**Hand-over after visit: motor contactor for pump and fan panels**

The customer builds control cabinets and switches three-phase motors of up to 4 kW at 400 V, 9 A. Some outlets feed heaters, at 25 A. They need a three-pole contactor with a fourth normally open contact for the start button's holding circuit. We expect 300,000 a year. Factory cost has to stay below 6 euros.

**Room.** Devices stand side by side in 45 mm positions, so 45 mm is the full width. Height and depth may each reach 90 mm, and mass 400 g, since the rails hang in long spans.

**Mounting.** A 35 mm rail to EN 60715, 1 mm thick, on and off by hand. Some panels have M4 holes on 35 x 71 mm instead.

**Wiring.** Up to two stranded wires of 1 to 6 mm2 on each main terminal, and up to 2.5 mm2 for control. A 6 mm2 wire must stand the 80 N pull of IEC 60947-1. Control wires arrive from above in some cabinets and from below in others. Terminals must be finger-safe (IP20), and screws must not get lost.

**Control.** 400 V AC, 50 or 60 Hz. It must close at 85% of that voltage and stand 110%. It may be held on all day in 55 °C cabinet air, so the coil may give off no more than 3 W. Service staff change coils on site and carry only a screwdriver.

**Duty.** One million operations, with insulation for 690 V.

**Add-on blocks.** The customer's existing auxiliary blocks must fit the front. They hook under facing lips 21.8 mm apart, with 4.2 mm of room beneath, and are driven by the contactor's own travel.

**Design reasoning**

**Four lanes in 45 mm**

The width decides most of the layout. A 6 mm2 stranded wire is 3.12 mm thick, and one must lie on each side of the screw. With an M3.5 screw a lane needs 3.5 + 2 x 3.12 = 9.74 mm. Four lanes at 10.9 mm pitch take 43.6 mm. An M4 screw would leave (45 - 4 x 10.24) / 5 = 0.8 mm for each of the five walls, too thin for insulating walls in deep lanes.

The lanes fill the width, so the magnet can't stand beside the contacts. It can't stand above or below them either. Two rows of terminals with the contacts between them take about 62 mm of the 90 mm height, and the remaining 28 mm is less than any side of a 52 mm wide magnet with its coil. The magnet therefore goes behind the contacts, and everything moves front to back.

**Two small gaps in each pole**

Each pole has a copper bridge that lands on two fixed contacts. It opens 3.1 mm at each end, 6.2 mm in all. A hinged single contact would need the whole 6.2 mm as travel, plus a flexible braid. The bridge needs 3.1 mm, and 1.5 mm more to squeeze its spring and allow for wear, so the stroke is 4.6 mm.

The contact spring has 0.4 mm stainless wire, 4.2 mm mean diameter and three active coils. Its rate is 70,000 x 0.4^4 / (8 x 4.2^3 x 3) = 1.0 N/mm. Squeezed from 6.3 to 3.2 mm it gives 3.1 N a bridge.

The bridge is narrowest at its guide notches: 4.6 x 1.2 = 5.5 mm2, or 4.5 A/mm2 at 25 A. The fixed contacts are 2 mm brass, which takes a drawn and tapped collar.

The cost aim keeps solid silver to where the arc burns. Sixteen welded silver-nickel tips, 4 x 0.8 mm, weigh 0.1 g each. The rest of the path has 3 µm of silver plating.

**A magnet that lets go and doesn't chatter**

A DC coil would be quiet, but it draws the same current open as closed. In this winding 3 W gives about 320 ampere-turns. Across two gaps of some 4.7 mm in series that makes 0.04 T and a few tenths of a newton. An AC coil draws a large current while the gap is open and a small one once it is closed, so the magnet is AC.

The core and armature are E-shaped stacks of 28 sheets of 0.5 mm electrical steel, which limits eddy heat. The centre leg is 12 x 14 mm. With 8,400 turns the peak flux density is 400 / (4.44 x 50 x 8,400 x 168e-6) = 1.3 T.

Alternating flux passes through zero, so a copper ring round part of each outer pole delays some of it. The core's centre leg is 0.15 mm short, so the closed iron path keeps a gap and leftover magnetism can't hold the armature. The outer poles meet and end the stroke. A foam cushion under the core takes the blow.

The return spring preloads the armature by 6 mm x 0.58 N/mm = 3.5 N. As the tips land, return and contact springs together need about 12 N, and fully closed about 19 N.

**One carrier for everything that moves**

The carrier holds the four bridges and their springs. A bowed spring leaf fixes the armature to its crossbar. It is glass-filled PBT, because polyamide swells with moisture and the carrier runs with only 0.25 to 0.3 mm a side in its shafts. A floor and a roof in each lane close off the arc chamber, which keeps soot from the magnet. Hooked ridges on the four heads drive the add-on blocks, and the cover carries the lips that hold them.

**Wires that are pulled**

Each fixed contact slides in from the end, under two lips. A key on the cover then drops through its slot and bears on a rib of the housing. At 80 N the key presses on the rib with 80 / (3.2 x 1.6) = 16 MPa, where its moist PA6 yields at about 40 MPa. Its bending is still to be worked out. Screws through the contacts would hold as well, but would add eight screws to the cost.

Ribbed plates clamp the wires and stay captive on the screws' necks. The access holes are smaller than the heads, so no screw can be lost.

Two brass straps run almost the full height in front of the coil, one on each side of the armature. Each joins an upper and a lower control terminal, so the coil's wires can come from either end.

**Off the rail by hand, open with a screwdriver**

Fixed lips hang on the rail's upper edge, and a sprung latch snaps behind the lower one. A latch pulled down with a blade would need a tool. Here the body is pushed up 1.5 mm and tilted out at the top. That takes about 17 N of spring and 3.5 N of weight, plus the friction of a rubber insert that stops sliding along the rail.

The upper half snaps on the base with two loops over two hooks. Screws would hold it too, but cost parts and time. A blade through a window in each coil shroud presses the hook in by 0.6 mm. The upper half then lifts off, and the coil comes out with its terminals.

**Making 300,000 a year**

- **Plastic pieces** are injection moulded in flame-retardant V0 grades, with 0.5 degree draft on most faces along the draw. Base, housing and latch are glass-filled PA6 for stiffness. Cover and shrouds are unfilled PA6, which bends further at the snaps. Bobbin and carrier are PBT.
- **Laminations** are blanked in compound dies from phosphated strip and riveted, and their poles are ground. The dies leave 0.1 mm for this.
- **Straps, contacts, bridges, clamp plates and the leaf** come from progressive dies. The shading rings are blanked from copper strip.
- **Screws** are cold headed and thread rolled. Springs are coiled. Insert and cushion are cut from sheet.
- **Bought:** contact tips, rivets, enamelled wire, tape and the printed leaflet.

**Order of assembly**

1. Rivet both stacks and stake the rings into the core. Weld the tips.
2. Slide the bridges into the carrier, add their springs, and fix the armature with the leaf.
3. Put the carrier into the housing from behind. Slide in the fixed contacts, add screws and plates, snap on the cover and press in the tags.
4. Stake the straps on the bobbin, wind and tape it, solder the leads, then fit screws and shrouds.
5. Fit latch, insert, cushion and core to the base. Add coil and return spring, then snap on the upper half.

**Check against the brief**

- **Size:** met, 45 x 81 x 80.7 mm of the 45 x 90 x 90 mm allowed. The width has no slack, so its tolerance must lie on the minus side.
- **Mass:** met, 360 g of 400 g.
- **Rail and panel:** met for the 1 mm rail, in 1.2 mm slots; a 1.5 mm rail doesn't fit. The M4 slots are on 35 x 71 mm, but their screws need a ball-ended key from the ends.
- **On and off by hand:** about 21 N plus the insert's friction, to be tested.
- **Wire sizes and control from either end:** control is met. Two 6 mm2 wires and the screw fill 9.74 mm of a lane 9.77 mm wide, so its tolerance must be worked out and the walls thinned to suit. The fourth contact has one terminal at each end, so by itself it would need control wires at both. The wiring diagram, on a leaflet in each box, shows a short link from its far terminal to the coil terminal beside it, which the panel builder cuts from control wire. The strap then brings the holding circuit to the near end. The clamps open 5.7 mm, and 3.1 mm at the coil.
- **80 N pull:** the clamps' grip is to be tested. On a rail, an upward pull above 21 N plus the insert's friction lifts the contactor off. This stays open: the latch needs a lock that fingers can free, or the customer must say how the wires are held.
- **IP20:** to be tested. I estimate 0.4 mm between finger and fixed contact.
- **Captive screws:** met; the heads are 0.2 mm or more wider than their holes, and the plates, captive on their necks, 1 mm or more.
- **Closing at 85%:** to be tested, and narrow. Hot and at 60 Hz I estimate 4.4 N of pull against 3.5 N at the start, and 13.3 N against 12 N as the tips land. An add-on block's springs come on top, so the customer must give their force, and the coil or return spring be matched to it.
- **110% voltage, 55 °C and 3 W:** to be tested. I estimate 2.5 W at 400 V. At 110% that is at least 2.5 x 1.21 = 3.03 W, so the winding must change unless the customer means the 3 W at 400 V.
- **9 A motor duty, 25 A and 690 V:** to be tested, once the creepage paths for 690 V are worked out.
- **One million operations:** to be tested. The base's two hooks are 2 mm thick at the tip, because at 1.4 mm they would work at an estimated 0.93 of their fatigue limit on a rigid panel. The load bears 0.5 mm outside their faces, so the stress follows (4 + 3/t) / t and falls to 0.63 of that. The thicker hooks are 1.8 times as stiff, so the blow may grow by up to the root of 1.8, or 1.34. That leaves 0.93 x 0.63 x 1.34 = 0.79 at most, before any notch. The corner under each barb is drawn sharp; it needs a radius and a sum of its own. The life test must still watch them: a broken hook lets the upper half lift, which can bare the 400 V straps and overheat the coil at an open gap.
- **Coil change:** met, with a blade that enters a 4.5 x 3 mm window.
- **Add-on blocks:** the lips are met, 21.8 mm apart with 4.2 mm beneath. How the blocks seat at the guides' nubs, which stand 18.8 mm apart, and how the ridges drive them is to be tested. There is no place for a plug-in suppressor.
- **6 euros:** not costed; pieces and assembly must be priced before release.

design.py (build123d, millimetres) builds the pieces and their assembly, and ends with product, the parts list, where each made piece names the folder of its shop programs. Its other words: bodies: what moves as one, the first standing still; joins: how the copies of a body hold; joints: a tree, each at 0 in the pose drawn; stops: copies that meet at the end of a range; couples: gears, screws, belts and cables; followers: pushed along until they touch; springs: their two ends; cables: drawn only; order: each copy with the way it comes from, and how far; show: about six seconds of the product at work; stands: false if it is held, hung or bolted down; mounted: what a wall, door or bench holds; in_place: wound, tied or threaded where it sits; limbs: a latch, tab or flap that bends as part of its piece; yearly: how many are made in a year; spec: the ratings, loads, sizes and flows of such a product. Part 1 of 2:

FILE: design.py
"""Three-pole 9 A contactor with one auxiliary contact and a 400 V AC coil.

Pieces are drawn with x across, y up and z from the rear face to the front. A size named _X, _Y or _Z is a place, or a span from and to.
"""
from math import radians, tan

from build123d import *


WIDTH, HEIGHT, DEPTH, BODY_H, FOOT_W, NOTCH = 45, 81, 80.7, 63, 44.2, (2, 1, 0.8)
SEAM, STEP, FRONT, FACE = 32, 47, 72, 75  # base to housing, coil terminal step, housing to cover, cover face
WALL, DRAFT, PLAY, BARB, END_PLAY = 1.6, 0.5, 0.2, 0.6, 0.1

# Base, for rail EN 60715 TH35-7.5 (1 mm thick) or four M4 screws, which a ball-ended key reaches from the ends
FIXING, FIXING_SLOT = (35, 71), (5, 4.2)
RAIL_W, RAIL_SLOT, RAIL_SEAT, RAIL_GRIP, LEAD_IN = 35, 1.2, 4.5, 1.5, 0.5
FLOOR, RAIL_LIP_Z, RAIL_EDGE = RAIL_SEAT + WALL, RAIL_SEAT - RAIL_SLOT, RAIL_W / 2
RAIL_LIP_X, RAIL_WINDOW_Y = (11, 19), (RAIL_EDGE - 2, RAIL_EDGE)
INSERT, INSERT_Y, INSERT_Z, CUSHION_T, SQUEEZE = (6, 3, 1), 15, RAIL_SEAT + 0.7, 2, 0.7
LOCATOR_X, LOCATOR_Y, CORE_RIB_Y, CORE_RIB_T = (19.4, 21.1), (25, 30.1), (11, 15), 1.3
HOOK_W, HOOK_Y, HOOK_Z, BRACE_TOP, RELEASE_W = 6.4, (35.4, 37.4), (38, 41), 20, 4.5
HOOK_WINDOW_Z = (HOOK_Z[0] - END_PLAY, HOOK_Z[1] + END_PLAY)

# Rail latch and its track, measured downward from the middle
TRACK_W, TRACK_LIP, TRACK_Z, TRACK_LIPS_Y = 17, 1.3, 2.1, ((21.7, 28.5), (32.5, 37))
TRACK_WINDOW_X = (TRACK_W / 2 - TRACK_LIP - 0.3, TRACK_W / 2)
LATCH_HEAD_W, LATCH_HEAD_Y, LATCH_SEAT, LATCH_END, LATCH_TRAVEL = 21, (RAIL_EDGE - 0.3, 19), 21.5, 38, 2.5
LATCH_TOP, LATCH_AXIS, NOSE_W, NOSE_L, LATCH_PEG_L = RAIL_SEAT - PLAY, RAIL_SEAT / 2, 12, 1, 3.5
STOP_W, STOP_Y, LEG_X, LEG_ROOT = 4, (33.5, 35.5), (2.2, 3.4), 25.5

# Magnet
SHEET, SHEETS, YOKE, CENTRE_LEG, OUTER_LEG_Y = 0.5, 28, 7, 12, (18.5, 26)
STACK, CORE_Z = SHEET * SHEETS, FLOOR + CUSHION_T - SQUEEZE
STACK_SEAT = STACK + 0.7  # sheets are stacked to height, within half a sheet
POLE_Z, ARMATURE_TOP, STROKE, OVERTRAVEL, RESIDUAL_GAP = 21.5, 50, 4.6, 1.5, 0.15
RIVET_D, RIVET_HEAD, RIVETS_Y = 2, (3.5, 1.2), (-21, -8, 8, 21)
RING_T, RING_Y, RING_DEPTH, RING_STAKE = 1.5, (21.8, OUTER_LEG_Y[1]), 2.3, 0.3
FLANGE_T, BUILD, TAPE_T, RIM = 1.2, 9.5, 0.2, 0.5  # depth of the winding; the flanges stand a rim over its tape
COIL_Z = (CORE_Z + YOKE + FLANGE_T, SEAM - WALL)
BORE = (STACK_SEAT + 2 * PLAY, CENTRE_LEG + 3 * PLAY)
TUBE, TUBE_R = (BORE[0] + 2, BORE[1] + 2), 0.5
COIL_W, COIL_H = (size + 2 * (BUILD + TAPE_T + RIM) for size in TUBE)

# Coil terminals
COIL_X, COIL_Y, COIL_HOLE, COIL_HEAD_Z = 14.5, 35.5, 6.2, 41.2
SHROUD_W, SHROUD_INSIDE, SHROUD_ROOF, ENTRY_W, ENTRY_Z = 40.8, 38.9, STEP - 2.6, 7.6, (36.9, 40.1)
SHOULDER_W, SHOULDER_Y, LOOP_W, LOOP_Y, EYE_W, RAMP_Y, RAMP_Z = 18.4, 35.4, 10.2, 38.7, 8, (32.5, 36.3), 44.5
CELL_X, CELL_Y, CELL_WELL, CELL_FLOOR, SCREEN_X, SCREEN_TOP = (9.7, 19.3), (31.9, 39.1), 5.2, 31.5, (11.1, 12.1), 41.3
CATCH_W, CATCH_Z, CATCH_WINDOW_Z = 3, (SEAM, SEAM + 2), (SEAM - END_PLAY, SEAM + 2 + PLAY)
SLIT_Y, SLIT_Z = (38.3, 39.1), (COIL_Z[1], 41)
STRAP_Z, STRAP_T, STRAP_W, STRAP_PAD, STRAP_COLLAR = 35.2, 1.6, 4.6, (7.2, 6.9), 1.4
STRAP_FACE, STRAP_HOLE, STAKE_Y, STAKE_D, STAKE_HEAD = STRAP_Z + STRAP_T, 1.4, 13, 1.2, (2.4, 0.5)
LUG, LEAD_X, LEAD_GROOVE = (2, 1.6), 18, (1, 0.7)

# Contact lanes
PITCH, PARTITION, TERMINAL_Y, FIN_Y, FIN_T, FIN_EDGE, LEDGE_Y, LIP_Y = 10.9, 1.5, 23, 34.6, 1.1, 0.95, 32.8, (28, 31.2)
LANES, LANE_W = [PITCH * (i - 1.5) for i in range(4)], PITCH - PARTITION
TERMINAL_W = PITCH - FIN_EDGE  # a stranded wire of 6 mm2 lies on each side of the screw
HOUSING_WALL, CEILING, CHANNEL_Z, CHANNEL_W, SHAFT_W, SHAFT_Z = 1.4, 54.8, 56.2, 6, 9.1, 51.5
CHAMBER_Y, BARRIER_Y, KEY_W, KEY_Y, WELL_D, WELL_Z = 13, (16.4, 17.6), 4, (15.6, 17.6), 4.2, 51.8
CONTACT_Z, CONTACT_T, CONTACT_W, CONTACT_END, CONTACT_COLLAR = 58, 2, 9.5, 31.2, 1.5
TIP_D, TIP_T, TIP_Y, BRIDGE_W, BRIDGE_L, BRIDGE_T, PEG_D, PEG_H = 4, 0.8, 9.7, 5.8, 24.4, 1.2, 2.6, 0.5
CONTACT_FACE, LIP_Z = CONTACT_Z + CONTACT_T, CONTACT_Z + CONTACT_T + END_PLAY
BRIDGE_Z = CONTACT_FACE + 2 * TIP_T + STROKE - OVERTRAVEL

# Screws, open as shipped; backed out, they leave their threads before their heads meet the cover or a shroud
THREAD, COIL_THREAD, HEAD_Z = (3.5, 0.6), (3, 0.5), 67
SCREW, COIL_SCREW = (THREAD, 6.8, 2.6, 9), (COIL_THREAD, 6.4, 2.2, 6)  # thread, head diameter, head height, length
BACK_OUT, COIL_BACK_OUT = CONTACT_FACE + SCREW[3] - HEAD_Z, STRAP_FACE + COIL_SCREW[3] - COIL_HEAD_Z
HEAD_R, CROSS, SLOT, CONE = 1.2, (4, 1.1, 1.6), (0.8, 0.9), (1.3, 0.3, 2)  # across, arm, depth; width, depth; radii, depth
PLATE, COIL_PLATE, PLATE_T = (CONTACT_W, 8.8, 2.3), (7.2, 7.3, 1.5), 1  # width, length, length of a rib
GRIP_W, GRIP_H, GRIP_R, GRIP_Y, GRIP_MARGIN = 1.5, 0.25, 0.7, 2.2, 0.7  # ribs of the clamp plates
NECK, NECK_L, POINT = 0.5, PLATE_T + PLAY, 0.5  # the neck is so much thinner than the thread

# Carrier
POST, HEAD_TOP, RIDGE_W, RIDGES = (8.5, 11), 75.5, 4.9, ((8.1, 78.5, -1), (12.1, 80.3, 1))  # a ridge: its back, its top, the way it hooks
CROSSBAR_TOP, WINDOW_TOP, CHEEK_X, RIB = 53, 70.6, (STACK_SEAT / 2, STACK_SEAT / 2 + 1.7), (0.6, 1, 2.8)
BAFFLE_T, BAFFLE_Y, BAFFLE_GAP = 1.1, CHAMBER_Y - 0.3, 0.4
RETAINER_W, RETAINER_T, RETAINER_R, RETAINER_BOW, RETAINER_HOOK = 6, 0.5, 2, 4, (1.6, 18)  # the hook's length and slope
RETAINER_REACH, RETAINER_SLOT_Z = CHEEK_X[1] + 0.5, (47.9, 49)
SILL = RETAINER_SLOT_Z[1] - RETAINER_T - CHEEK_X[1] * tan(radians(RETAINER_BOW))
CHEEK_SLOT_W, CHEEK_SLOT_Z = RETAINER_W + 2 * PLAY, (SILL, SILL + 1.5)

# Cover
COVER_H, COVER_HOLE, OPENING, GUARD_T, GUARD_Z = 61.2, 6.4, (9.6, 11.6), 1.3, 68
TONGUE_W, TONGUE_Y, SLEEVE_D, SLEEVE_Z = 2.4, CONTACT_END + 0.7, (7.1, 9.2), (69.5, 71.3)
TONGUE_RELIEF = [(COVER_H / 2, FRONT), (TONGUE_Y, LIP_Z + 1), (TONGUE_Y + 1, LIP_Z + 1), (TONGUE_Y + 1, FRONT)]
TAG, TAG_Y, PRY, RECESS_Z, SIDE_POCKET_X, SIDE_POCKET_Y = (15.3, 6, 1), 10.8, (5, 3.2), FACE - 2, (18.7, 21.1), (13.4, 20.4)
GUIDE_X, GUIDE_Y, GUIDE_FLANGE_Z = (9.4, 10.9, 13.6, 17.3, 20.2), (6.5, 8.3, 9.5, 12.9), DEPTH - 1.5
GUIDE_WINDOW = (GUIDE_X[1] - 0.5, GUIDE_X[2]), (GUIDE_Y[1], GUIDE_Y[3] + 0.4), (FRONT, GUIDE_FLANGE_Z)
TAG_PEG, TAG_PEG_X, TAG_FIT = (2.2, 1.1), 5.5, 0.08
ARM_X, ARM_Y, ARM_Z = (19, 20.1), (13.2, 16), (61.8, 63.9)
SNAP_X, SNAP_Z = (ARM_X[1] + END_PLAY, LANES[3] + SHAFT_W / 2), ARM_Z[1] + END_PLAY

# Springs: wire, outside diameter, active coils, free length, fitted length
RETURN_SPRING = (1, 21.4, 2, 17, ARMATURE_TOP - YOKE - SEAM)
CONTACT_SPRING = (0.4, 4.6, 3, 6.3, WINDOW_TOP - BRIDGE_Z - BRIDGE_T)
LATCH_SPRING = (0.6, 4, 11, 16, STOP_Y[0] - LATCH_SEAT)
SPRING_PEG_D = CONTACT_SPRING[1] - 2 * (CONTACT_SPRING[0] + PLAY)

CUT, ON_EDGE, ON_FACE = Mode.SUBTRACT, (Align.CENTER, Align.MIN), (Align.CENTER, Align.CENTER, Align.MIN)


def span(size, middle=0):
    return middle - size / 2, middle + size / 2


def below(places):
    return tuple(-y for y in places)


def lean(height):
    """What a drafted face loses over that height."""
    return height * tan(radians(DRAFT))


def pad(x, y, z, r=0, taper=DRAFT, plane=Plane.XY, mode=Mode.ADD):
    """A drafted block that spans x and y at z[0] and narrows toward z[1]."""
    size = abs(x[1] - x[0]), abs(y[1] - y[0])
    with BuildPart(mode=Mode.PRIVATE) as block:
        with BuildSketch():
            RectangleRounded(*size, r) if r else Rectangle(*size)
        extrude(amount=abs(z[1] - z[0]))
        if taper:
            draft(block.faces().sort_by(Axis.Z)[1:-1], Plane.XY, taper)
    add(plane * Location((sum(x) / 2, sum(y) / 2, z[0]), (180 * (z[1] < z[0]), 0, 0)) * block.part, mode=mode)


def pocket(x, y, z, r=0, taper=DRAFT, plane=Plane.XY):
    """A drafted recess with its mouth at z[0]."""
    pad(x, y, z, r, taper, plane, CUT)


def boss(x, y, d, z, taper=DRAFT, mode=Mode.ADD):
    """A drafted round of diameter d at z[0]."""
    with BuildPart(mode=Mode.PRIVATE) as stud:
        Cylinder(d / 2, abs(z[1] - z[0]), align=ON_FACE)
        if taper:
            draft(stud.faces().filter_by(GeomType.CYLINDER), Plane.XY, taper)
    add(Location((x, y, z[0]), (180 * (z[1] < z[0]), 0, 0)) * stud.part, mode=mode)


def prism(plane, points, along, mode=Mode.ADD):
    """A polygon on the plane, drawn through a span of the plane's normal."""
    with BuildSketch(plane.offset(along[0])) as outline:
        Polygon(*points, align=None)
    extrude(outline.sketch, along[1] - along[0], dir=plane.z_dir, mode=mode)


def barb(plane, root, tip, z, along):
    """A catch with a square face at z[0] and a lead-in that runs out at z[1]."""
    inside = root - (tip - root) / 2
    prism(plane, [(inside, z[0]), (tip, z[0]), (tip, z[0] + (z[1] - z[0]) / 5), (root, z[1]), (inside, z[1])], along)


def repeat(*planes):
    """Keeps what is drawn on each plane's positive side and mirrors it."""
    for plane in planes:
        split(bisect_by=plane, keep=Keep.TOP)
        mirror(about=plane)


def make_base():
    room_x, room_y = WIDTH / 2 - WALL - lean(SEAM), BODY_H / 2 - WALL - lean(SEAM)
    channel_y, rib_x, rear, tip = LATCH_HEAD_Y[1] + LATCH_TRAVEL, TRACK_W / 2 + WALL, (0, RAIL_SEAT), RAIL_EDGE - RAIL_GRIP
    with BuildPart() as base:
        for foot, tub in ((0, 0), (FLOOR, SEAM)):
            pad(span(FOOT_W), span(HEIGHT), (RAIL_SEAT, foot), r=2)
            pad(span(WIDTH), span(BODY_H), (RAIL_SEAT, tub), r=1)
        pocket(span(2 * room_x), span(2 * room_y), (SEAM, FLOOR), r=1)
        # Corner posts locate the housing, ribs the core and notches the bobbin
        pad(LOCATOR_X, LOCATOR_Y, (FLOOR, SEAM + 3))
        pad(span(CORE_RIB_T, (STACK_SEAT + CORE_RIB_T) / 2), CORE_RIB_Y, (FLOOR, CORE_Z + YOKE - 2))
        pad(span(STACK - 5), span(CORE_RIB_T, OUTER_LEG_Y[1] + PLAY + CORE_RIB_T / 2), (FLOOR, CORE_Z + YOKE - 2))
        pocket((CELL_X[0] - PLAY, CELL_X[1] + PLAY), (room_y - 1, BODY_H), (SEAM, COIL_Z[1]), taper=0)
        # Hook for the housing's loop, braced to the end wall
        pad(span(HOOK_W + 1), (HOOK_Y[0] - 0.3, HOOK_Y[1] + 0.3), (FLOOR, HOOK_Z[1]))
        pad(span(WALL), (room_y + 0.5, HOOK_Y[1]), (FLOOR, BRACE_TOP))
        barb(Plane.YZ, HOOK_Y[1], HOOK_Y[1] + PLAY + BARB, HOOK_Z, span(HOOK_W))
        # Rail channel, cored foot and fixing slots
        pocket(span(2 * WIDTH), span(2 * channel_y), rear)
        pocket(span(TRACK_W), (0, HEIGHT), rear)
        pocket((rib_x, room_x), (channel_y + WALL, BODY_H / 2), rear, r=0.5)
        pocket((rib_x, (FIXING[0] - FIXING_SLOT[0]) / 2 - WALL), (room_y, HEIGHT / 2 - WALL), rear, r=0.5)
        pocket(span(FIXING_SLOT[0], FIXING[0] / 2), span(FIXING_SLOT[1] + 2 * lean(FLOOR), FIXING[1] / 2), (0, FLOOR), r=2)
        repeat(Plane.ZX)
        # Above: the chamfered lip that hangs on the rail, under a window for its core, and the insert's seat
        pad(RAIL_LIP_X, (RAIL_EDGE, RAIL_EDGE + WALL), (RAIL_SEAT, WALL), taper=0)
        prism(Plane.YZ, [(RAIL_EDGE, WALL), (RAIL_EDGE, RAIL_LIP_Z), (tip + LEAD_IN, RAIL_LIP_Z), (tip, RAIL_LIP_Z - LEAD_IN), (tip, WALL)], RAIL_LIP_X)
        pocket(RAIL_LIP_X, RAIL_WINDOW_Y, (FLOOR, RAIL_SEAT), taper=0)
        pocket(span(INSERT[0]), span(INSERT[1], INSERT_Y), (RAIL_SEAT, INSERT_Z), r=0.5, taper=0)
        # Notch on the centre line
        pocket(span(NOTCH[0]), span(2 * NOTCH[1], HEIGHT / 2), (RAIL_SEAT, RAIL_SEAT + NOTCH[2]), taper=0)
        # Below: the lips of the latch's track, and its stop
        for y in TRACK_LIPS_Y:
            pad((TRACK_W / 2 - TRACK_LIP, rib_x - 1), below(y), (TRACK_Z, 0), taper=0)
            pocket(TRACK_WINDOW_X, below(y), (FLOOR, TRACK_Z), taper=0)
        pad(span(STOP_W), below(STOP_Y), (RAIL_SEAT, PLAY))
        repeat(Plane.YZ)
    return base.part


def make_rail_latch():
    edge, through = LATCH_HEAD_Y[0], (PLAY, LATCH_TOP)
    nose, slit, cored = edge - NOSE_L, (LEG_X[1], LEG_X[1] + 1.3), (PLAY, LATCH_TOP - WALL)
    with BuildPart() as latch:
        pad(span(TRACK_W - 2 * TRACK_LIP - 2 * PLAY), (edge, LATCH_END), (LATCH_TOP, PLAY))
        pad(span(TRACK_W - 3 * PLAY), (edge, LATCH_END), (LATCH_TOP, TRACK_Z + PLAY), taper=0)
        pad(span(LATCH_HEAD_W), LATCH_HEAD_Y, (LATCH_TOP, PLAY))
        # The rail's edge runs up the ramp, and the nose snaps behind it
        prism(Plane.YZ, [(edge + 1, RAIL_LIP_Z), (nose + PLAY, RAIL_LIP_Z), (nose, RAIL_LIP_Z - PLAY), (nose, 1), (edge + 1, 1)], span(NOSE_W))
        prism(Plane.YZ, [(nose, RAIL_LIP_Z - 2 * PLAY), (nose, 0), (edge + 0.9, 0)], span(LATCH_HEAD_W), CUT)
        pocket(span(2 * slit[1]), (LATCH_HEAD_Y[1], LATCH_SEAT - 1.4), cored, taper=0)
        pocket(slit, (LATCH_HEAD_Y[1], LEG_ROOT), cored, taper=0)
        # The spring lies on a peg between two legs, which snap past the stop and rest on it
        pocket(span(2 * LEG_X[0]), (LATCH_SEAT, HEIGHT), through)
        pocket(slit, (LEG_ROOT - 1, HEIGHT), through)
        barb(Plane.XY, LEG_X[0], STOP_W / 2 - BARB, (STOP_Y[1], LATCH_END), (LATCH_TOP - 2.5, LATCH_TOP))
        with Locations(Location((0, LATCH_SEAT - 0.5, LATCH_AXIS), (-90, 0, 0))):
            Cylinder(PEG_D / 2, LATCH_PEG_L + 0.5, align=ON_FACE)
        repeat(Plane.YZ)
    return latch.part


def make_rail_insert():
    """Tight in its seat; the rail squeezes it by a tenth."""
    with BuildPart() as insert:
        pad(span(INSERT[0] + 2 * PLAY), span(INSERT[1] + 2 * PLAY), (0, INSERT[2]), r=0.5, taper=0)
    return insert.part


def make_core_cushion():
    with BuildPart() as cushion:
        pad(span(STACK), span(2 * OUTER_LEG_Y[1]), (0, CUSHION_T), r=1, taper=0)
    return cushion.part


def draw_e(height, corner):
    """An E on its back, with cut corners and rivet holes."""
    end, window = OUTER_LEG_Y[1], OUTER_LEG_Y[0] - CENTRE_LEG / 2
    Polygon((corner - end, 0), (end - corner, 0), (end, corner), (end, height), (-end, height), (-end, corner), align=None)
    with Locations(*[(side * (CENTRE_LEG + window) / 2, YOKE) for side in (-1, 1)]):
        RectangleRounded(window, height, 0.3, align=ON_EDGE, mode=CUT)
    with Locations(*[(y, YOKE / 2) for y in RIVETS_Y]):
        Circle(RIVET_D / 2 + 0.05, mode=CUT)


def make_core_lamination(stock=0):
    height = POLE_Z - CORE_Z
    with BuildPart() as lamination:
        with BuildSketch():
            draw_e(height + stock, 1)
            # The short centre leg leaves the residual gap; a slot and a groove take each shading ring
            with Locations((0, height + stock)):
                Rectangle(CENTRE_LEG + 2, 2 * RESIDUAL_GAP, mode=CUT)
            with Locations(*[(side * (RING_Y[0] - RING_T / 2), height) for side in (-1, 1)]):
                RectangleRounded(RING_T + 0.1, 2 * RING_DEPTH, 0.1, mode=CUT)
            with Locations(*[(side * RING_Y[1], height - RING_DEPTH) for side in (-1, 1)]):
                Rectangle(2 * RING_STAKE, RING_T, align=ON_EDGE, mode=CUT)
        extrude(amount=SHEET)
    return lamination.part


def make_armature_lamination(stock=0):
    with BuildPart() as lamination:
        with BuildSketch():
            draw_e(ARMATURE_TOP - POLE_Z - STROKE + stock, 4)
            with Locations((0, ARMATURE_TOP - RETAINER_SLOT_Z[1])):
                RectangleRounded(RETAINER_W + 3 * PLAY, RETAINER_SLOT_Z[1] - RETAINER_SLOT_Z[0], 0.25, align=ON_EDGE, mode=CUT)
        extrude(amount=SHEET)
    return lamination.part


def make_shading_ring(staked=RING_STAKE):
    """Its outer bar is staked into the pole's groove."""
    with BuildPart() as ring:
        pad(span(STACK_SEAT + 2 * RING_T), (RING_Y[0] - RING_T, RING_Y[1] + RING_T - staked), (0, RING_T), r=1, taper=0)
        pocket(span(STACK_SEAT), (RING_Y[0], RING_Y[1] - staked), (0, RING_T), taper=0)
    return ring.part


def make_stack_rivet():
    with BuildPart() as rivet:
        boss(0, 0, RIVET_D, (0, -STACK), taper=0)
        for head in ((0, RIVET_HEAD[1]), (-STACK, -STACK - RIVET_HEAD[1])):
            boss(0, 0, RIVET_HEAD[0], head, taper=0)
        ends = rivet.edges().filter_by(GeomType.CIRCLE).sort_by(Axis.Z)
        fillet([ends[0], ends[-1]], RIVET_HEAD[1] - 0.1)
    return rivet.part

def make_bobbin(staked=True):
    bottom, side, (x, y) = CORE_Z + YOKE, WIDTH / 2, (TUBE[0] / 2, TUBE[1] / 2)
    with BuildPart() as bobbin:
        # Flanges, arm and tube; the winding space is drafted toward the sides
        pad(span(COIL_W), span(COIL_H), (COIL_Z[0], bottom), r=TUBE_R + BUILD, taper=2)
        pad(span(2 * CELL_X[1]), span(COIL_H), (SEAM, COIL_Z[1]), taper=2)
        pad(CELL_X, (0, CELL_Y[1]), (SEAM, COIL_Z[1]), taper=2)
        prism(Plane.XZ, [(0, COIL_Z[0]), (side, COIL_Z[0] - lean(side)), (side, COIL_Z[1] + lean(side)), (0, COIL_Z[1])], span(COIL_H), CUT)
        prism(Plane.XY, [(0, 0), (x, 0), (x, y - 0.6), (x - 0.5, y - 0.1), (0, y)], (bottom, SEAM))
        pocket(span(BORE[0]), span(BORE[1]), (SEAM, bottom))
        pocket(span(BORE[0] + 2 * LEAD_IN), span(BORE[1] + 2 * LEAD_IN), (SEAM, SEAM - 1), taper=30)
        # Terminal cell; the shroud rests on its walls and snaps on its catch
        pad(CELL_X, CELL_Y, (SEAM, SHROUD_ROOF))
        pocket(span(COIL_PLATE[0] + 2 * PLAY, COIL_X), (CELL_Y[0] - 1, HEIGHT), (SHROUD_ROOF, STRAP_Z))
        boss(COIL_X, COIL_Y, CELL_WELL, (STRAP_Z, CELL_FLOOR), mode=CUT)
        barb(Plane.XZ, CELL_X[1], SHROUD_INSIDE / 2 + BARB, CATCH_Z, span(CATCH_W, -COIL_Y))
        # Props for the strap with a rib between them, and a screen against the return spring
        pad(span(STRAP_W, COIL_X), (BODY_H / 2 - WALL, CELL_Y[0] + 0.5), (SEAM, STRAP_Z))
        pad(span(STRAP_W, COIL_X), span(2, STAKE_Y), (SEAM, STRAP_Z))
        pad(span(WALL, COIL_X), (STAKE_Y, CELL_Y[0]), (SEAM, STRAP_Z))
        pad(SCREEN_X, span(RETURN_SPRING[1]), (SEAM, SCREEN_TOP))
        # Peg, heat-staked over the strap
        head_d = STAKE_HEAD[0] if staked else STAKE_D
        boss(COIL_X, STAKE_Y, STAKE_D, (STRAP_Z, STRAP_FACE), taper=0)
        boss(COIL_X, STAKE_Y, head_d, (STRAP_FACE, STRAP_FACE + STAKE_HEAD[1] * (STAKE_HEAD[0] / head_d) ** 2), taper=0)
        # The start lead runs out in a groove under the layers' ends, then through a notch and up a post to the strap's lug
        pocket((x, side), span(LEAD_GROOVE[0]), (COIL_Z[1], COIL_Z[1] + LEAD_GROOVE[1]), taper=0)
        pocket((LEAD_X - PLAY, side), span(LEAD_GROOVE[0]), (SEAM, COIL_Z[1]), taper=0)
        pad((COIL_X, LEAD_X - PLAY), span(LUG[1]), (SEAM, STRAP_Z))
        repeat(Plane.YZ, Plane.ZX)
        # Ring that seats the return spring
        boss(0, 0, RETURN_SPRING[1] + 2.4, (SEAM, SEAM + 1.5))
        boss(0, 0, RETURN_SPRING[1] + 2 * PLAY, (SEAM + 1.5, SEAM), mode=CUT)
    return bobbin.part


def make_layers(inner, outer):
    """What is wound on the tube, between two depths."""
    with BuildPart() as layers:
        for depth, mode in ((outer, Mode.ADD), (inner, CUT)):
            pad(span(TUBE[0] + 2 * depth), span(TUBE[1] + 2 * depth), COIL_Z, r=TUBE_R + depth, taper=0, mode=mode)
    return layers.part


def make_winding():
    return make_layers(0, BUILD)


def make_coil_tape():
    return make_layers(BUILD, BUILD + TAPE_T)


def tapped_collar(y, d, thickness, height):
    """A drawn collar behind the sheet, tapped through."""
    boss(0, y, d + thickness, (0, -height), taper=0)
    boss(0, y, d, (thickness, -height), taper=0, mode=CUT)


def make_coil_strap():
    with BuildPart() as strap:
        with BuildSketch():
            Rectangle(STRAP_W, 2 * COIL_Y)
            with GridLocations(0, 2 * COIL_Y, 1, 2):
                RectangleRounded(*STRAP_PAD, 1)
            with Locations((STRAP_W / 2, 0)):  # a lead is wrapped and soldered on this lug
                RectangleRounded(2 * LUG[0], LUG[1], 0.5)
            with GridLocations(0, 2 * STAKE_Y, 1, 2):
                Circle(STRAP_HOLE / 2, mode=CUT)
        extrude(amount=STRAP_T)
        for y in (-COIL_Y, COIL_Y):
            tapped_collar(y, COIL_THREAD[0], STRAP_T, STRAP_COLLAR)
    return strap.part


def make_coil_shroud():
    roof = (STEP, SHROUD_ROOF - PLAY)
    with BuildPart() as shroud:
        pad(span(SHROUD_W), (BODY_H / 2 + PLAY, HEIGHT / 2), (COIL_Z[1], STEP))
        fillet(shroud.edges().group_by(Axis.Z)[-1].sort_by(Axis.Y)[-1], 0.8)
        pocket(span(SHROUD_INSIDE), (0, CELL_Y[1] + PLAY), (COIL_Z[1], SHROUD_ROOF))
        # Openings for the loop and its shoulders, screwdriver and wire; the thick roof keeps the screw's head from a finger
        pocket(span(SHOULDER_W + 2 * PLAY), (0, SHOULDER_Y + PLAY), roof, r=1, taper=0)
        pocket(span(LOOP_W + 1.2), (0, LOOP_Y + PLAY), roof, r=1.4, taper=0)
        boss(COIL_X, COIL_Y, COIL_HOLE, roof, mode=CUT)
        pocket(span(ENTRY_W, COIL_X), (CELL_Y[1], HEIGHT), ENTRY_Z, taper=0)
        # A blade through this window frees the base's hook, to change the coil
        pocket(span(RELEASE_W), (CELL_Y[1], HEIGHT), HOOK_Z, taper=0)
        # Window for the bobbin's catch, and a slit that lets the side wall spring over it
        pocket((CELL_X[1], WIDTH), span(CATCH_W + 2 * PLAY, COIL_Y), CATCH_WINDOW_Z, taper=0)
        pocket((CELL_X[1], WIDTH), SLIT_Y, SLIT_Z, taper=0)
        repeat(Plane.YZ)
    return shroud.part


def make_contact_housing():
    end, wing_x, chamber_end = BODY_H / 2, (SHROUD_W / 2 + PLAY, WIDTH / 2), CHAMBER_Y + HOUSING_WALL
    ramp, wall_x = [(end - 0.5, STEP), (RAMP_Y[0], STEP), (RAMP_Y[1], RAMP_Z)], TERMINAL_W / 2 - lean(FRONT - LIP_Z)
    with BuildPart() as housing:
        pad(span(WIDTH), span(BODY_H), (SEAM, FRONT))
        # Wings beside the shrouds, fins between the terminals
        pad(wing_x, (end - 2, HEIGHT / 2), (SEAM, STEP), r=0.5)
        pad(wing_x, (end - 2, FIN_Y + PLAY), (SEAM, FRONT), r=0.5)
        pad((WIDTH / 2 - 1, WIDTH / 2), span(2 * FIN_Y), (SEAM, FRONT), r=0.3, taper=0)  # flat sides keep their wall up to the cover
        for x in (0, PITCH):
            pad(span(FIN_T, x), (end - 1.5, FIN_Y), (STEP + 1, FRONT), r=0.3, taper=0)
        prism(Plane.YZ, [(end, STEP + 0.5), (FIN_Y + 1, STEP + 0.5), (FIN_Y + 1, STEP + 9)], span(3 * PITCH), CUT)
        # The loop that snaps on the base's hook, with a ramp in its eye, between two hollow shoulders
        pad(span(SHOULDER_W), (end - 2, SHOULDER_Y), (SEAM, STEP), r=1)
        pad(span(LOOP_W), (end - 2, LOOP_Y + 0.1), (SEAM, RAMP_Z), r=1.6)
        pocket((LOOP_W / 2 + 0.1, SHOULDER_W / 2 - 1.1), (end + 0.1, SHOULDER_Y - 1.1), (STEP, SEAM + WALL))
        pocket(span(EYE_W), (end, HOOK_Y[1] + PLAY), (SEAM, RAMP_Z), r=0.5)
        pocket(span(EYE_W - 2 * PLAY), (end + PLAY, LOOP_Y), (STEP, RAMP_Z), taper=0)
        prism(Plane.YZ, [*ramp, *[(y, z - HOUSING_WALL) for y, z in ramp[::-1]]], span(EYE_W))
        pocket(span(HOOK_W + 3 * PLAY), (HOOK_Y[0], HEIGHT), HOOK_WINDOW_Z, taper=0)
        # Magnet room with a notch for each strap; the arc chambers reach into it and stop the crossbar
        pocket(span(WIDTH - 2 * HOUSING_WALL), span(BODY_H - 2 * HOUSING_WALL), (SEAM, CEILING), r=0.5)
        pocket(span(STRAP_W + 3 * PLAY, COIL_X), (end - 3, end + 1), (SEAM, STRAP_FACE + 0.1))
        pad(span(WIDTH - HOUSING_WALL), span(2 * chamber_end), (CEILING, SHAFT_Z))
        pocket(span(2 * SNAP_X[1]), span(POST[1] + 1), (SHAFT_Z, CROSSBAR_TOP), taper=0)
        for x in LANES[2:]:
            # Arc chamber, over the shaft in which the carrier's floor runs
            pocket(span(LANE_W, x), span(2 * BARRIER_Y[1]), (FRONT, CONTACT_Z))
            pocket(span(SHAFT_W, x), span(2 * CHAMBER_Y), (SHAFT_Z, CONTACT_Z))
            # The fixed contact slides on ledges until its collar meets a rib, which also backs the cover's key; a well takes the screw
            pad(span(PITCH - 0.8, x), (end - 1, LEDGE_Y), (CHANNEL_Z, CONTACT_Z), taper=0)
            pocket(span(TERMINAL_W, x), (BARRIER_Y[0] - PLAY, HEIGHT / 2), (FRONT, CONTACT_Z))
            pocket(span(CHANNEL_W, x), (chamber_end, HEIGHT / 2), (CONTACT_Z, CHANNEL_Z), taper=0)
            pad(span(CHANNEL_W, x), (KEY_Y[1], TERMINAL_Y - CHANNEL_W / 2), (CHANNEL_Z, CONTACT_Z), taper=0)
            boss(x, TERMINAL_Y, WELL_D + 2.6, (CEILING, WELL_Z - 1.2))
            boss(x, TERMINAL_Y, WELL_D, (CHANNEL_Z, WELL_Z), mode=CUT)
            # Bevelled lips hold it down, in the corners that a round wire leaves free
            for way in (-1, 1):
                barb(Plane.XZ, x + way * wall_x, x + way * (CONTACT_W / 2 - 2 * PLAY), (LIP_Z, LIP_Z + 0.9), below(LIP_Y[::-1]))
        # The cover's catch stands inside the closed side wall, over a slot for its core
        pad((SNAP_X[0], SNAP_X[1] + 0.5), ARM_Y, (CONTACT_Z, SNAP_Z), taper=0)
        barb(Plane.XZ, SNAP_X[1] + END_PLAY, SNAP_X[0], (SNAP_Z, SNAP_Z + 2.5), below(ARM_Y[::-1]))
        pocket((SNAP_X[0] - 0.4, SNAP_X[1]), (CHAMBER_Y - 1, ARM_Y[1] + PLAY), (SHAFT_Z, SNAP_Z))
        repeat(Plane.YZ, Plane.ZX)
    return housing.part


def make_carrier():
    window, half, wall = BRIDGE_W + 2 * PLAY, POST[1] / 2, 1.4
    floor, roof = (CONTACT_Z - BAFFLE_GAP - BAFFLE_T, CONTACT_Z - BAFFLE_GAP), (WINDOW_TOP, WINDOW_TOP + BAFFLE_T)
    rib = [(RIB[0], -0.5), (-RIB[0], -0.5), (-RIB[0], RIB[2] - RIB[0]), (RIB[0], RIB[2] + RIB[0])]
    with BuildPart() as carrier:
        with BuildSketch(Plane.XZ) as outline:
            with Locations((0, ARMATURE_TOP)):
                Rectangle(2 * LANES[3] + POST[0], CROSSBAR_TOP - ARMATURE_TOP, align=ON_EDGE)
            with Locations(*[(x, ARMATURE_TOP) for x in LANES[2:]]):
                Rectangle(POST[0], HEAD_TOP - ARMATURE_TOP, align=ON_EDGE)
            with Locations((CHEEK_X[0], ARMATURE_TOP - YOKE + 0.5)):
                Rectangle(CHEEK_X[1] - CHEEK_X[0], YOKE, align=Align.MIN)
            # Hooked ridges drive the add-on blocks
            for back, top, way in RIDGES:
                hook = [(0, HEAD_TOP - 1), (0, top), (RIDGE_W, top), (RIDGE_W, top - wall), (RIDGE_W / 2, top - wall), (RIDGE_W / 2, HEAD_TOP - 1)]
                Polygon(*[(back + way * x, z) for x, z in hook[::-way]], align=None)
                fillet(outline.vertices().sort_by_distance((back, top, 0))[0], 2)
        extrude(amount=half)
        draft(carrier.faces().sort_by(Axis.Y)[1:-1], Plane.XZ, DRAFT)
        for x in LANES[2:]:
            # Window with ribs and spring peg, between a cored post and a cored head
            pocket(span(window + 0.1, x), (BRIDGE_Z - lean(half), WINDOW_TOP + lean(half)), (half, 0), plane=Plane.XZ)
            for z in ((ARMATURE_TOP + 2, floor[0]), (floor[1], BRIDGE_Z - wall), (roof[1], HEAD_TOP - wall)):
                pocket(span(window - PLAY, x), z, (half, wall / 2), r=0.6, plane=Plane.XZ)
            # The peg centres the spring between the ribs, whose bevelled ends shed its end coil
            for way in (-1, 1):
                prism(Plane.XZ, [(x + way * (window / 2 + out), BRIDGE_Z + z) for out, z in rib], span(RIB[1]))
            boss(x, 0, SPRING_PEG_D, (WINDOW_TOP + PLAY, WINDOW_TOP - 1), taper=5)
            # Floor and roof of the arc chamber keep soot from the magnet and lengthen the way to the head
            for z in (floor, roof):
                pad(span(POST[0], x), z, (0, BAFFLE_Y), plane=Plane.XZ)
        pocket((0, WIDTH), span(CHEEK_SLOT_W), CHEEK_SLOT_Z, taper=0)
        repeat(Plane.YZ, Plane.XZ)
    return carrier.part


def make_armature_retainer():
    """A bowed leaf that presses the armature against the crossbar."""
    knee = Vector(RETAINER_REACH, -RETAINER_REACH * tan(radians(RETAINER_BOW)))
    end = knee + Vector(RETAINER_HOOK[0], 0).rotate(Axis.Z, -RETAINER_HOOK[1])
    with BuildPart() as retainer:
        with BuildSketch(Plane.XZ):
            with BuildLine():
                FilletPolyline((-end.X, end.Y), (-knee.X, knee.Y), (0, 0), knee, end, radius=RETAINER_R + RETAINER_T / 2)
            trace(line_width=RETAINER_T)
        extrude(amount=RETAINER_W / 2, both=True)
    return retainer.part


def make_bridge():
    with BuildPart() as bridge:
        with BuildSketch():
            RectangleRounded(BRIDGE_W, BRIDGE_L, 2)
            with GridLocations(BRIDGE_W, 0, 2, 1):
                RectangleRounded(2 * RIB[0], RIB[1] + 4 * PLAY, 0.5, mode=CUT)
        extrude(amount=BRIDGE_T)
        boss(0, 0, PEG_D, (BRIDGE_T, BRIDGE_T + PEG_H), taper=0)
        boss(0, 0, PEG_D, (0, PEG_H), taper=0, mode=CUT)
    return bridge.part


def make_contact_tip():
    with BuildPart() as tip:
        Cylinder(TIP_D / 2, TIP_T, align=ON_FACE)
        fillet(tip.edges().sort_by(Axis.Z)[-1], TIP_T / 2)
    return tip.part


def make_fixed_contact():
    nose, tongue, side = TIP_Y - TIP_D / 2 - 0.5, BRIDGE_W / 2, CONTACT_W / 2
    half = [(tongue, nose), (tongue, CHAMBER_Y), (side, sum(BARRIER_Y) / 2), (side, CONTACT_END - 1), (CHANNEL_W / 2, CONTACT_END)]
    with BuildPart() as contact:
        with BuildSketch() as outline:
            Polygon(*half, *[(-x, y) for x, y in half[::-1]], align=None)
            fillet(outline.vertices(), 1)
            with Locations((0, sum(KEY_Y) / 2)):  # slot for the cover's key
                RectangleRounded(KEY_W + PLAY, KEY_Y[1] - KEY_Y[0] + PLAY, 0.5, mode=CUT)
        extrude(amount=CONTACT_T)
        tapped_collar(TERMINAL_Y, THREAD[0], CONTACT_T, CONTACT_COLLAR)
    return contact.part


def cross_outline():
    tip, arm = CROSS[0] / 2, CROSS[1] / 2
    quarter = [(tip, -arm), (tip, arm), (arm + 0.45, arm), (arm, arm + 0.45)]
    return [(x * c - y * s, x * s + y * c) for c, s in ((1, 0), (0, 1), (-1, 0), (0, -1)) for x, y in quarter]


def make_screw(thread, head_d, head_h, length):
    """A pan head with cross and slot, over a plain neck for the clamp plate."""
    with BuildPart() as screw:
        boss(0, 0, head_d, (0, head_h), taper=0)
        fillet(screw.edges().sort_by(Axis.Z)[-1], HEAD_R)
        boss(0, 0, thread[0] - NECK, (0, -NECK_L), taper=0)
        boss(0, 0, thread[0], (-NECK_L, -length), taper=0)
        chamfer(screw.edges().sort_by(Axis.Z)[0], POINT)
        with Locations((0, 0, head_h - CONE[2])):
            Cone(CONE[1], CONE[0], CONE[2], align=ON_FACE, mode=CUT)
        prism(Plane.XY, cross_outline(), (head_h - CROSS[2], head_h), CUT)
        pocket(span(2 * head_d), span(SLOT[0]), (head_h, head_h - SLOT[1]), taper=0)
    return screw.part


def make_terminal_screw():
    return make_screw(*SCREW)


def make_coil_screw():
    return make_screw(*COIL_SCREW)


def grips(size):
    """Where a clamp plate's four ribs lie."""
    return [(side * ((size[0] - size[2]) / 2 - GRIP_MARGIN), way * GRIP_Y) for side in (-1, 1) for way in (-1, 1)]


def make_clamp_plate(size=PLATE, thread=THREAD, hole=None):
    """Fills its lane, so that no strand escapes; two embossed ribs bite across each wire."""
    with BuildPart() as plate:
        pad(span(size[0]), span(size[1]), (0, PLATE_T), r=0.8, taper=0)
        Hole((hole or thread[0] - NECK + PLAY) / 2)
        for x, y in grips(size):
            pad(span(size[2], x), span(GRIP_W, y), (0, -GRIP_H), r=GRIP_R, taper=45)
            pocket(span(size[2], x), span(GRIP_W, y), (PLATE_T, PLATE_T - GRIP_H), r=GRIP_R, taper=45)
    return plate.part


def make_coil_clamp_plate():
    return make_clamp_plate(COIL_PLATE, COIL_THREAD)

def make_front_cover():
    (nub, lip, stem, narrow, wide), (opening, nub_y, wide_y, end) = GUIDE_X, GUIDE_Y
    guard, seat, guide = COVER_H / 2 - GUARD_T, FACE - TAG[2], (FACE, DEPTH)
    with BuildPart() as cover:
        pad(span(WIDTH), span(COVER_H), (FRONT, FACE), r=0.6)
        fillet(cover.edges().group_by(Axis.Z)[-1], 0.4)
        # Guide for add-on blocks, its flange over a window
        pad((stem, narrow), (opening, end), guide, r=0.3)
        pad((stem, wide), (opening, wide_y), guide, r=0.3)
        pad((nub, narrow), (opening, nub_y), guide, r=0.3)
        pad(span(PITCH - OPENING[0], PITCH), span(2 * nub_y - 1), guide)
        pad((stem, stem + 1.7), (end - 1, end + 0.6), (FACE, GUIDE_FLANGE_Z))
        pad((lip, stem + 1), (nub_y - 1, end - lean(DEPTH - FACE)), (GUIDE_FLANGE_Z, DEPTH), taper=0)
        pocket(*GUIDE_WINDOW, taper=0)
        pocket((stem + 1.1, narrow - 1.1), (opening + 1.2, end - 1.2), (FRONT, GUIDE_FLANGE_Z))
        # Blind tag seat with its pry notch, and the side pocket, whose corner gives way to the hole
        pocket(span(TAG[0] + PLAY), span(TAG[1] + PLAY, TAG_Y), (FACE, seat), taper=0)
        pocket(span(PRY[0]), (TAG_Y, TAG_Y + TAG[1] / 2 + PRY[1]), (FACE, RECESS_Z), taper=0)
        pocket(SIDE_POCKET_X, SIDE_POCKET_Y, (FACE, RECESS_Z), r=0.5, taper=0)
        boss(LANES[3], TERMINAL_Y, COVER_HOLE + 2, (RECESS_Z, FACE), taper=0)
        boss(TAG_PEG_X, TAG_Y, TAG_PEG[0] - TAG_FIT, (seat, seat - TAG_PEG[1] - END_PLAY), taper=0, mode=CUT)
        for x in LANES[2:]:
            pocket(span(OPENING[0], x), span(OPENING[1]), (FRONT, FACE), taper=0)
            # A sleeve guides the head of a screw that is backed out
            boss(x, TERMINAL_Y, SLEEVE_D[1], (FRONT, SLEEVE_Z[0]))
            boss(x, TERMINAL_Y, SLEEVE_D[0], SLEEVE_Z, mode=CUT)
            boss(x, TERMINAL_Y, COVER_HOLE, (FACE, SLEEVE_Z[1]), mode=CUT)
            # The arc barrier holds the fixed contact down; its key goes through it and takes a wire's pull to the housing's rib
            pad(span(TERMINAL_W - 2 * PLAY, x), BARRIER_Y, (FRONT, LIP_Z))
            pad(span(KEY_W, x), KEY_Y, (FRONT, CHANNEL_Z + PLAY), r=0.4)
            # The guard keeps fingers from the screw
            pad(span(TERMINAL_W - 2 * PLAY, x), (guard, COVER_H / 2), (FRONT, GUARD_Z))
            # Its tongue, between the two wires, keeps them from the contact's end
            pad(span(TONGUE_W, x), (guard, TONGUE_Y), (FRONT, LIP_Z))
        prism(Plane.YZ, TONGUE_RELIEF, span(WIDTH), CUT)
        # Snap arm
        pad(ARM_X, ARM_Y, (FRONT, ARM_Z[0]))
        barb(Plane.XZ, ARM_X[1] - 0.1, ARM_X[1] + BARB, ARM_Z[::-1], (PLAY - ARM_Y[1], -PLAY - ARM_Y[0]))
        repeat(Plane.YZ, Plane.ZX)
    return cover.part


def make_tag():
    with BuildPart() as tag:
        pad(span(TAG[0]), span(TAG[1]), (FACE - TAG[2], FACE), taper=0)
        boss(TAG_PEG_X, 0, TAG_PEG[0], (FACE - TAG[2], FACE - TAG[2] - TAG_PEG[1]), taper=0)  # pressed into the cover
        repeat(Plane.YZ)
    return tag.part


def make_spring(wire, outer, coils, free, fitted):
    with BuildPart() as spring:
        Cylinder(outer / 2, fitted, align=ON_FACE)
        Hole(outer / 2 - wire)
    return spring.part


def make_return_spring():
    return make_spring(*RETURN_SPRING)


def make_contact_spring():
    return make_spring(*CONTACT_SPRING)


def make_latch_spring():
    return make_spring(*LATCH_SPRING)


UPRIGHT = Location((0, 0, HEIGHT / 2), (90, 0, 0))
ENDS = (0, 180)
SHEETS_X = [i * SHEET - STACK / 2 for i in range(SHEETS)]
TERMINALS = [(x, way * TERMINAL_Y) for way in (1, -1) for x in LANES]
TIPS = [(x, way * TIP_Y) for way in (1, -1) for x in LANES]
COIL_TERMINALS = [(side * COIL_X, way * COIL_Y) for way in (1, -1) for side in (-1, 1)]


def at(x=0, y=0, z=0, turn=0):
    return UPRIGHT * Location((x, y, z), (0, 0, turn))


if __name__ == "__main__":
    core, armature, rivet, ring = make_core_lamination(), make_armature_lamination(), make_stack_rivet(), make_shading_ring()
    strap, shroud, tag, bridge, contact, tip = make_coil_strap(), make_coil_shroud(), make_tag(), make_bridge(), make_fixed_contact(), make_contact_tip()
    screw, plate, coil_screw, coil_plate, spring = make_terminal_screw(), make_clamp_plate(), make_coil_screw(), make_coil_clamp_plate(), make_contact_spring()
    across = Plane.YZ.location
    assembly = Compound(children=[
        at() * make_base(),  # Base-1
        at(turn=180) * make_rail_latch(),  # Rail latch-1
        at(0, -LATCH_SEAT, LATCH_AXIS) * Rot(X=90) * make_latch_spring(),  # Latch spring-1
        at(0, INSERT_Y, INSERT_Z - INSERT[2]) * make_rail_insert(),  # Rail insert-1
        at(z=FLOOR) * make_core_cushion(),  # Core cushion-1
        *[at(x, 0, CORE_Z) * across * core for x in SHEETS_X],  # Core lamination
        *[at(STACK / 2, y, CORE_Z + YOKE / 2) * across * rivet for y in RIVETS_Y],  # Stack rivet
        *[at(0, 0, POLE_Z - RING_DEPTH, turn) * ring for turn in ENDS],  # Shading ring
        at() * make_bobbin(),  # Bobbin-1
        at() * make_winding(),  # Winding-1
        at() * make_coil_tape(),  # Coil tape-1
        *[at(turn=turn) * Pos(COIL_X, 0, STRAP_Z) * strap for turn in ENDS],  # Coil strap
        *[at(x, y, COIL_HEAD_Z - PLATE_T) * coil_plate for x, y in COIL_TERMINALS],  # Coil clamp plate
        *[at(x, y, COIL_HEAD_Z, 30) * coil_screw for x, y in COIL_TERMINALS],  # Coil screw
        *[at(turn=turn) * shroud for turn in ENDS],  # Coil shroud
        at(z=SEAM) * make_return_spring(),  # Return spring-1
        *[at(x, 0, ARMATURE_TOP) * across * Rot(Z=180) * armature for x in SHEETS_X],  # Armature lamination
        *[at(STACK / 2, y, ARMATURE_TOP - YOKE / 2) * across * rivet for y in RIVETS_Y],  # Stack rivet
        at(z=RETAINER_SLOT_Z[1] - RETAINER_T / 2) * make_armature_retainer(),  # Armature retainer-1
        at() * make_carrier(),  # Carrier-1
        *[at(x, 0, BRIDGE_Z) * bridge for x in LANES],  # Bridge
        *[at(x, y, BRIDGE_Z) * Rot(X=180) * tip for x, y in TIPS],  # Moving tip
        *[at(x, 0, BRIDGE_Z + BRIDGE_T) * spring for x in LANES],  # Contact spring
        at() * make_contact_housing(),  # Contact housing-1
        *[at(x, 0, CONTACT_Z, turn) * contact for turn in ENDS for x in LANES],  # Fixed contact
        *[at(x, y, CONTACT_FACE) * tip for x, y in TIPS],  # Fixed tip
        *[at(x, y, HEAD_Z - PLATE_T) * plate for x, y in TERMINALS],  # Clamp plate
        *[at(x, y, HEAD_Z, 60) * screw for x, y in TERMINALS],  # Terminal screw
        at() * make_front_cover(),  # Front cover-1
        *[at(0, way * TAG_Y) * tag for way in (1, -1)],  # Tag
    ])


def copies(piece, count, first=1):
    return [f"{piece}-{i}" for i in range(first, first + count)]


def point(x, y, z):
    return list(at(x, y, z).position)


def made(name, material, finish, **more):
    return {name: {"folder": name.lower().replace(" ", "_"), "material": material, "finish": finish, **more}}


def threaded(male, size, y, z):
    return {"male": male, "d": size[0], "pitch": size[1], "from": [0, y, z[0]], "to": [0, y, z[1]]}


def screw_angle(travel, pitch):
    return round(360 * travel / pitch)


def put(names, way, travel=90):
    return {"put": [names] if isinstance(names, str) else names, "from": way, "travel": travel}


def stacked(piece, rivets):
    sheets = copies(piece, SHEETS)
    return [{"put": sheets[:1]}, *[put(sheet, RIGHT, 20) for sheet in sheets[1:]], put(rivets, RIGHT, 20)]


RIGHT, LEFT, UP, DOWN, AHEAD, BEHIND = [1, 0, 0], [-1, 0, 0], [0, 0, 1], [0, 0, -1], [0, -1, 0], [0, 1, 0]
GREY, BLACK, POLES = "#dcdcdc plastic", "#202024 plastic", range(1, 5)
WIRE = 1.8  # a conductor of 2.5 mm2
# Each terminal: its name, screw, clamp plate, place, pitch, and travel from backed out to shut
CLAMPS = [*[(f"terminal {i}", f"Terminal screw-{i}", f"Clamp plate-{i}", point(x, y, HEAD_Z), THREAD[1], [-BACK_OUT, HEAD_Z - PLATE_T - GRIP_H - CONTACT_FACE])
            for i, (x, y) in enumerate(TERMINALS, 1)],
          *[(f"coil terminal {i}", f"Coil screw-{i}", f"Coil clamp plate-{i}", point(x, y, COIL_HEAD_Z), COIL_THREAD[1], [-COIL_BACK_OUT, COIL_HEAD_Z - PLATE_T - GRIP_H - STRAP_FACE])
            for i, (x, y) in enumerate(COIL_TERMINALS, 1)]]
TIP = {"bought": "contact tip AgNi10 4 x 0.8, weld backed", "material": "silver", "finish": "silver", "grams": 0.1}

product = {
    "name": "Three-pole 9 A contactor",
    "yearly": 300000,
    "pieces": {
        **made("Base", "PA6-GF30 V0", GREY),
        **made("Rail latch", "PA6-GF30 V0", GREY),
        **made("Latch spring", "spring steel", "steel"),
        **made("Rail insert", "rubber NBR", "black rubber"),
        **made("Core cushion", "foam", "black rubber"),
        **made("Core lamination", "electrical steel M400-50A", "steel"),
        **made("Armature lamination", "electrical steel M400-50A", "steel"),
        "Stack rivet": {"bought": f"RIVET {RIVET_D}x{STACK:g}"},
        **made("Shading ring", "copper", "copper", set=True),
        **made("Bobbin", "PBT-GF30 V0", GREY, set=True),
        "Winding": {"bought": "enamelled copper wire 0.1 mm grade 2, 8400 turns, coil 400 V 2.5 W", "material": "copper", "finish": "copper", "grams": 55},
        "Coil tape": {"bought": "self-adhesive polyester insulating tape 0.06 mm, three turns", "material": "PET", "finish": "yellow plastic", "grams": 0.5},
        **made("Coil strap", "brass C260", "tin", threads=[threaded(False, COIL_THREAD, y, (-STRAP_COLLAR, STRAP_T)) for y in (-COIL_Y, COIL_Y)]),
        **made("Coil clamp plate", "steel DC01", "zinc steel", set=True),
        **made("Coil screw", "bolt steel 23MnB4", "brass", threads=[threaded(True, COIL_THREAD, 0, (-COIL_SCREW[3], -NECK_L))]),  # the finish is zinc, passivated yellow
        **made("Coil shroud", "PA6 V0", GREY),
        **made("Return spring", "spring steel", "steel"),
        **made("Armature retainer", "stainless spring steel 301", "stainless steel", flexible=True),
        **made("Carrier", "PBT-GF30 V0", BLACK),
        **made("Bridge", "copper", "silver"),
        "Moving tip": TIP,
        "Fixed tip": TIP,
        **made("Contact spring", "stainless steel 304", "stainless steel"),
        **made("Contact housing", "PA6-GF30 V0", BLACK),
        **made("Fixed contact", "brass C260", "silver", threads=[threaded(False, THREAD, TERMINAL_Y, (-CONTACT_COLLAR, CONTACT_T))]),
        **made("Clamp plate", "steel DC01", "zinc steel", set=True),
        **made("Terminal screw", "bolt steel 23MnB4", "blackened steel", threads=[threaded(True, THREAD, 0, (-SCREW[3], -NECK_L))]),  # the finish is zinc, passivated black
        **made("Front cover", "PA6 V0", GREY),
        **made("Tag", "PA6 V0", "#f53a1e plastic"),
    },
    "bodies": {
        "frame": ["Base-1"],
        "latch": ["Rail latch-1"],
        "carrier": ["Carrier-1", "Armature retainer-1", *copies("Armature lamination", SHEETS), *copies("Stack rivet", 4, 5), *copies("Contact spring", 4)],
        **{f"bridge {i}": [f"Bridge-{i}", f"Moving tip-{i}", f"Moving tip-{i + 4}"] for i in POLES},
        **{name: [screw] for name, screw, *_ in CLAMPS},
        **{f"{name} clamp": [plate] for name, _, plate, *_ in CLAMPS},
    },
    "joins": [
        ["Rail insert-1", "Base-1", "press"],
        ["Contact housing-1", "Base-1", "snap"],
        ["Front cover-1", "Contact housing-1", "snap"],
        *[[name, f"Core lamination-{SHEETS // 2}", "stake"] for name in copies("Shading ring", 2)],  # a ring is staked into the whole stack
        *[["Bobbin-1", name, "stake"] for name in copies("Coil strap", 2)],
        *[[name, "Bobbin-1", "snap"] for name in copies("Coil shroud", 2)],
        *[[name, "Front cover-1", "press"] for name in copies("Tag", 2)],
        ["Winding-1", "Bobbin-1", "linked"],
        ["Coil tape-1", "Winding-1", "glue"],
        # The tips are resistance welded on their faces, with no seam
        *[[f"Fixed tip-{i}", f"Fixed contact-{i}", "weld"] for i in range(1, 9)],
        *[[f"Moving tip-{i + k}", f"Bridge-{i}", "weld"] for i in POLES for k in (0, 4)],
    ],
    "joints": [
        {"name": "close", "type": "slide", "on": "frame", "moves": "carrier", "at": point(0, 0, CONTACT_Z), "axis": BEHIND, "range": [0, STROKE]},
        *[{"name": f"overtravel {i}", "type": "slide", "on": "carrier", "moves": f"bridge {i}", "at": point(x, 0, BRIDGE_Z), "axis": AHEAD, "range": [0, OVERTRAVEL]} for i, x in zip(POLES, LANES)],
        {"name": "release", "type": "slide", "on": "frame", "moves": "latch", "at": point(0, -LATCH_SEAT, LATCH_AXIS), "axis": DOWN, "range": [0, LATCH_TRAVEL]},
        *[{"name": name, "type": "screw", "on": "frame", "moves": name, "at": place, "axis": BEHIND, "pitch": pitch, "range": [screw_angle(end, pitch) for end in travel]}
          for name, _, _, place, pitch, travel in CLAMPS],
        *[{"name": f"{name} clamp", "type": "slide", "on": "frame", "moves": f"{name} clamp", "at": place, "axis": BEHIND, "range": travel} for name, _, _, place, _, travel in CLAMPS],
    ],
    "stops": [
        {"joint": "close", "at": 0, "between": ["Carrier-1", "Contact housing-1"]},
        {"joint": "close", "at": STROKE, "between": ["Armature lamination-1", "Core lamination-1"]},  # the outer poles of both whole stacks meet
        {"joint": "release", "at": 0, "between": ["left leg", "Base-1"]},  # both legs rest on the stop
        {"joint": "release", "at": LATCH_TRAVEL, "between": ["Rail latch-1", "Base-1"]},
    ],
    "limbs": [{"name": name, "of": "Rail latch-1", "box": [[x - 1.7, LEG_ROOT, 0], [x + 1.7, LATCH_END + 1, RAIL_SEAT]], "at": point(-x, -LEG_ROOT, LATCH_AXIS), "axis": axis, "range": [0, 4]}
              for name, x, axis in (("left leg", -sum(LEG_X) / 2, AHEAD), ("right leg", sum(LEG_X) / 2, BEHIND))],
    # Both tips of a bridge land together
    "followers": [{"joint": f"overtravel {i}", "between": [f"Moving tip-{i + k}", f"Fixed tip-{i + k}"], "toward": -1} for i in POLES for k in (0, 4)],
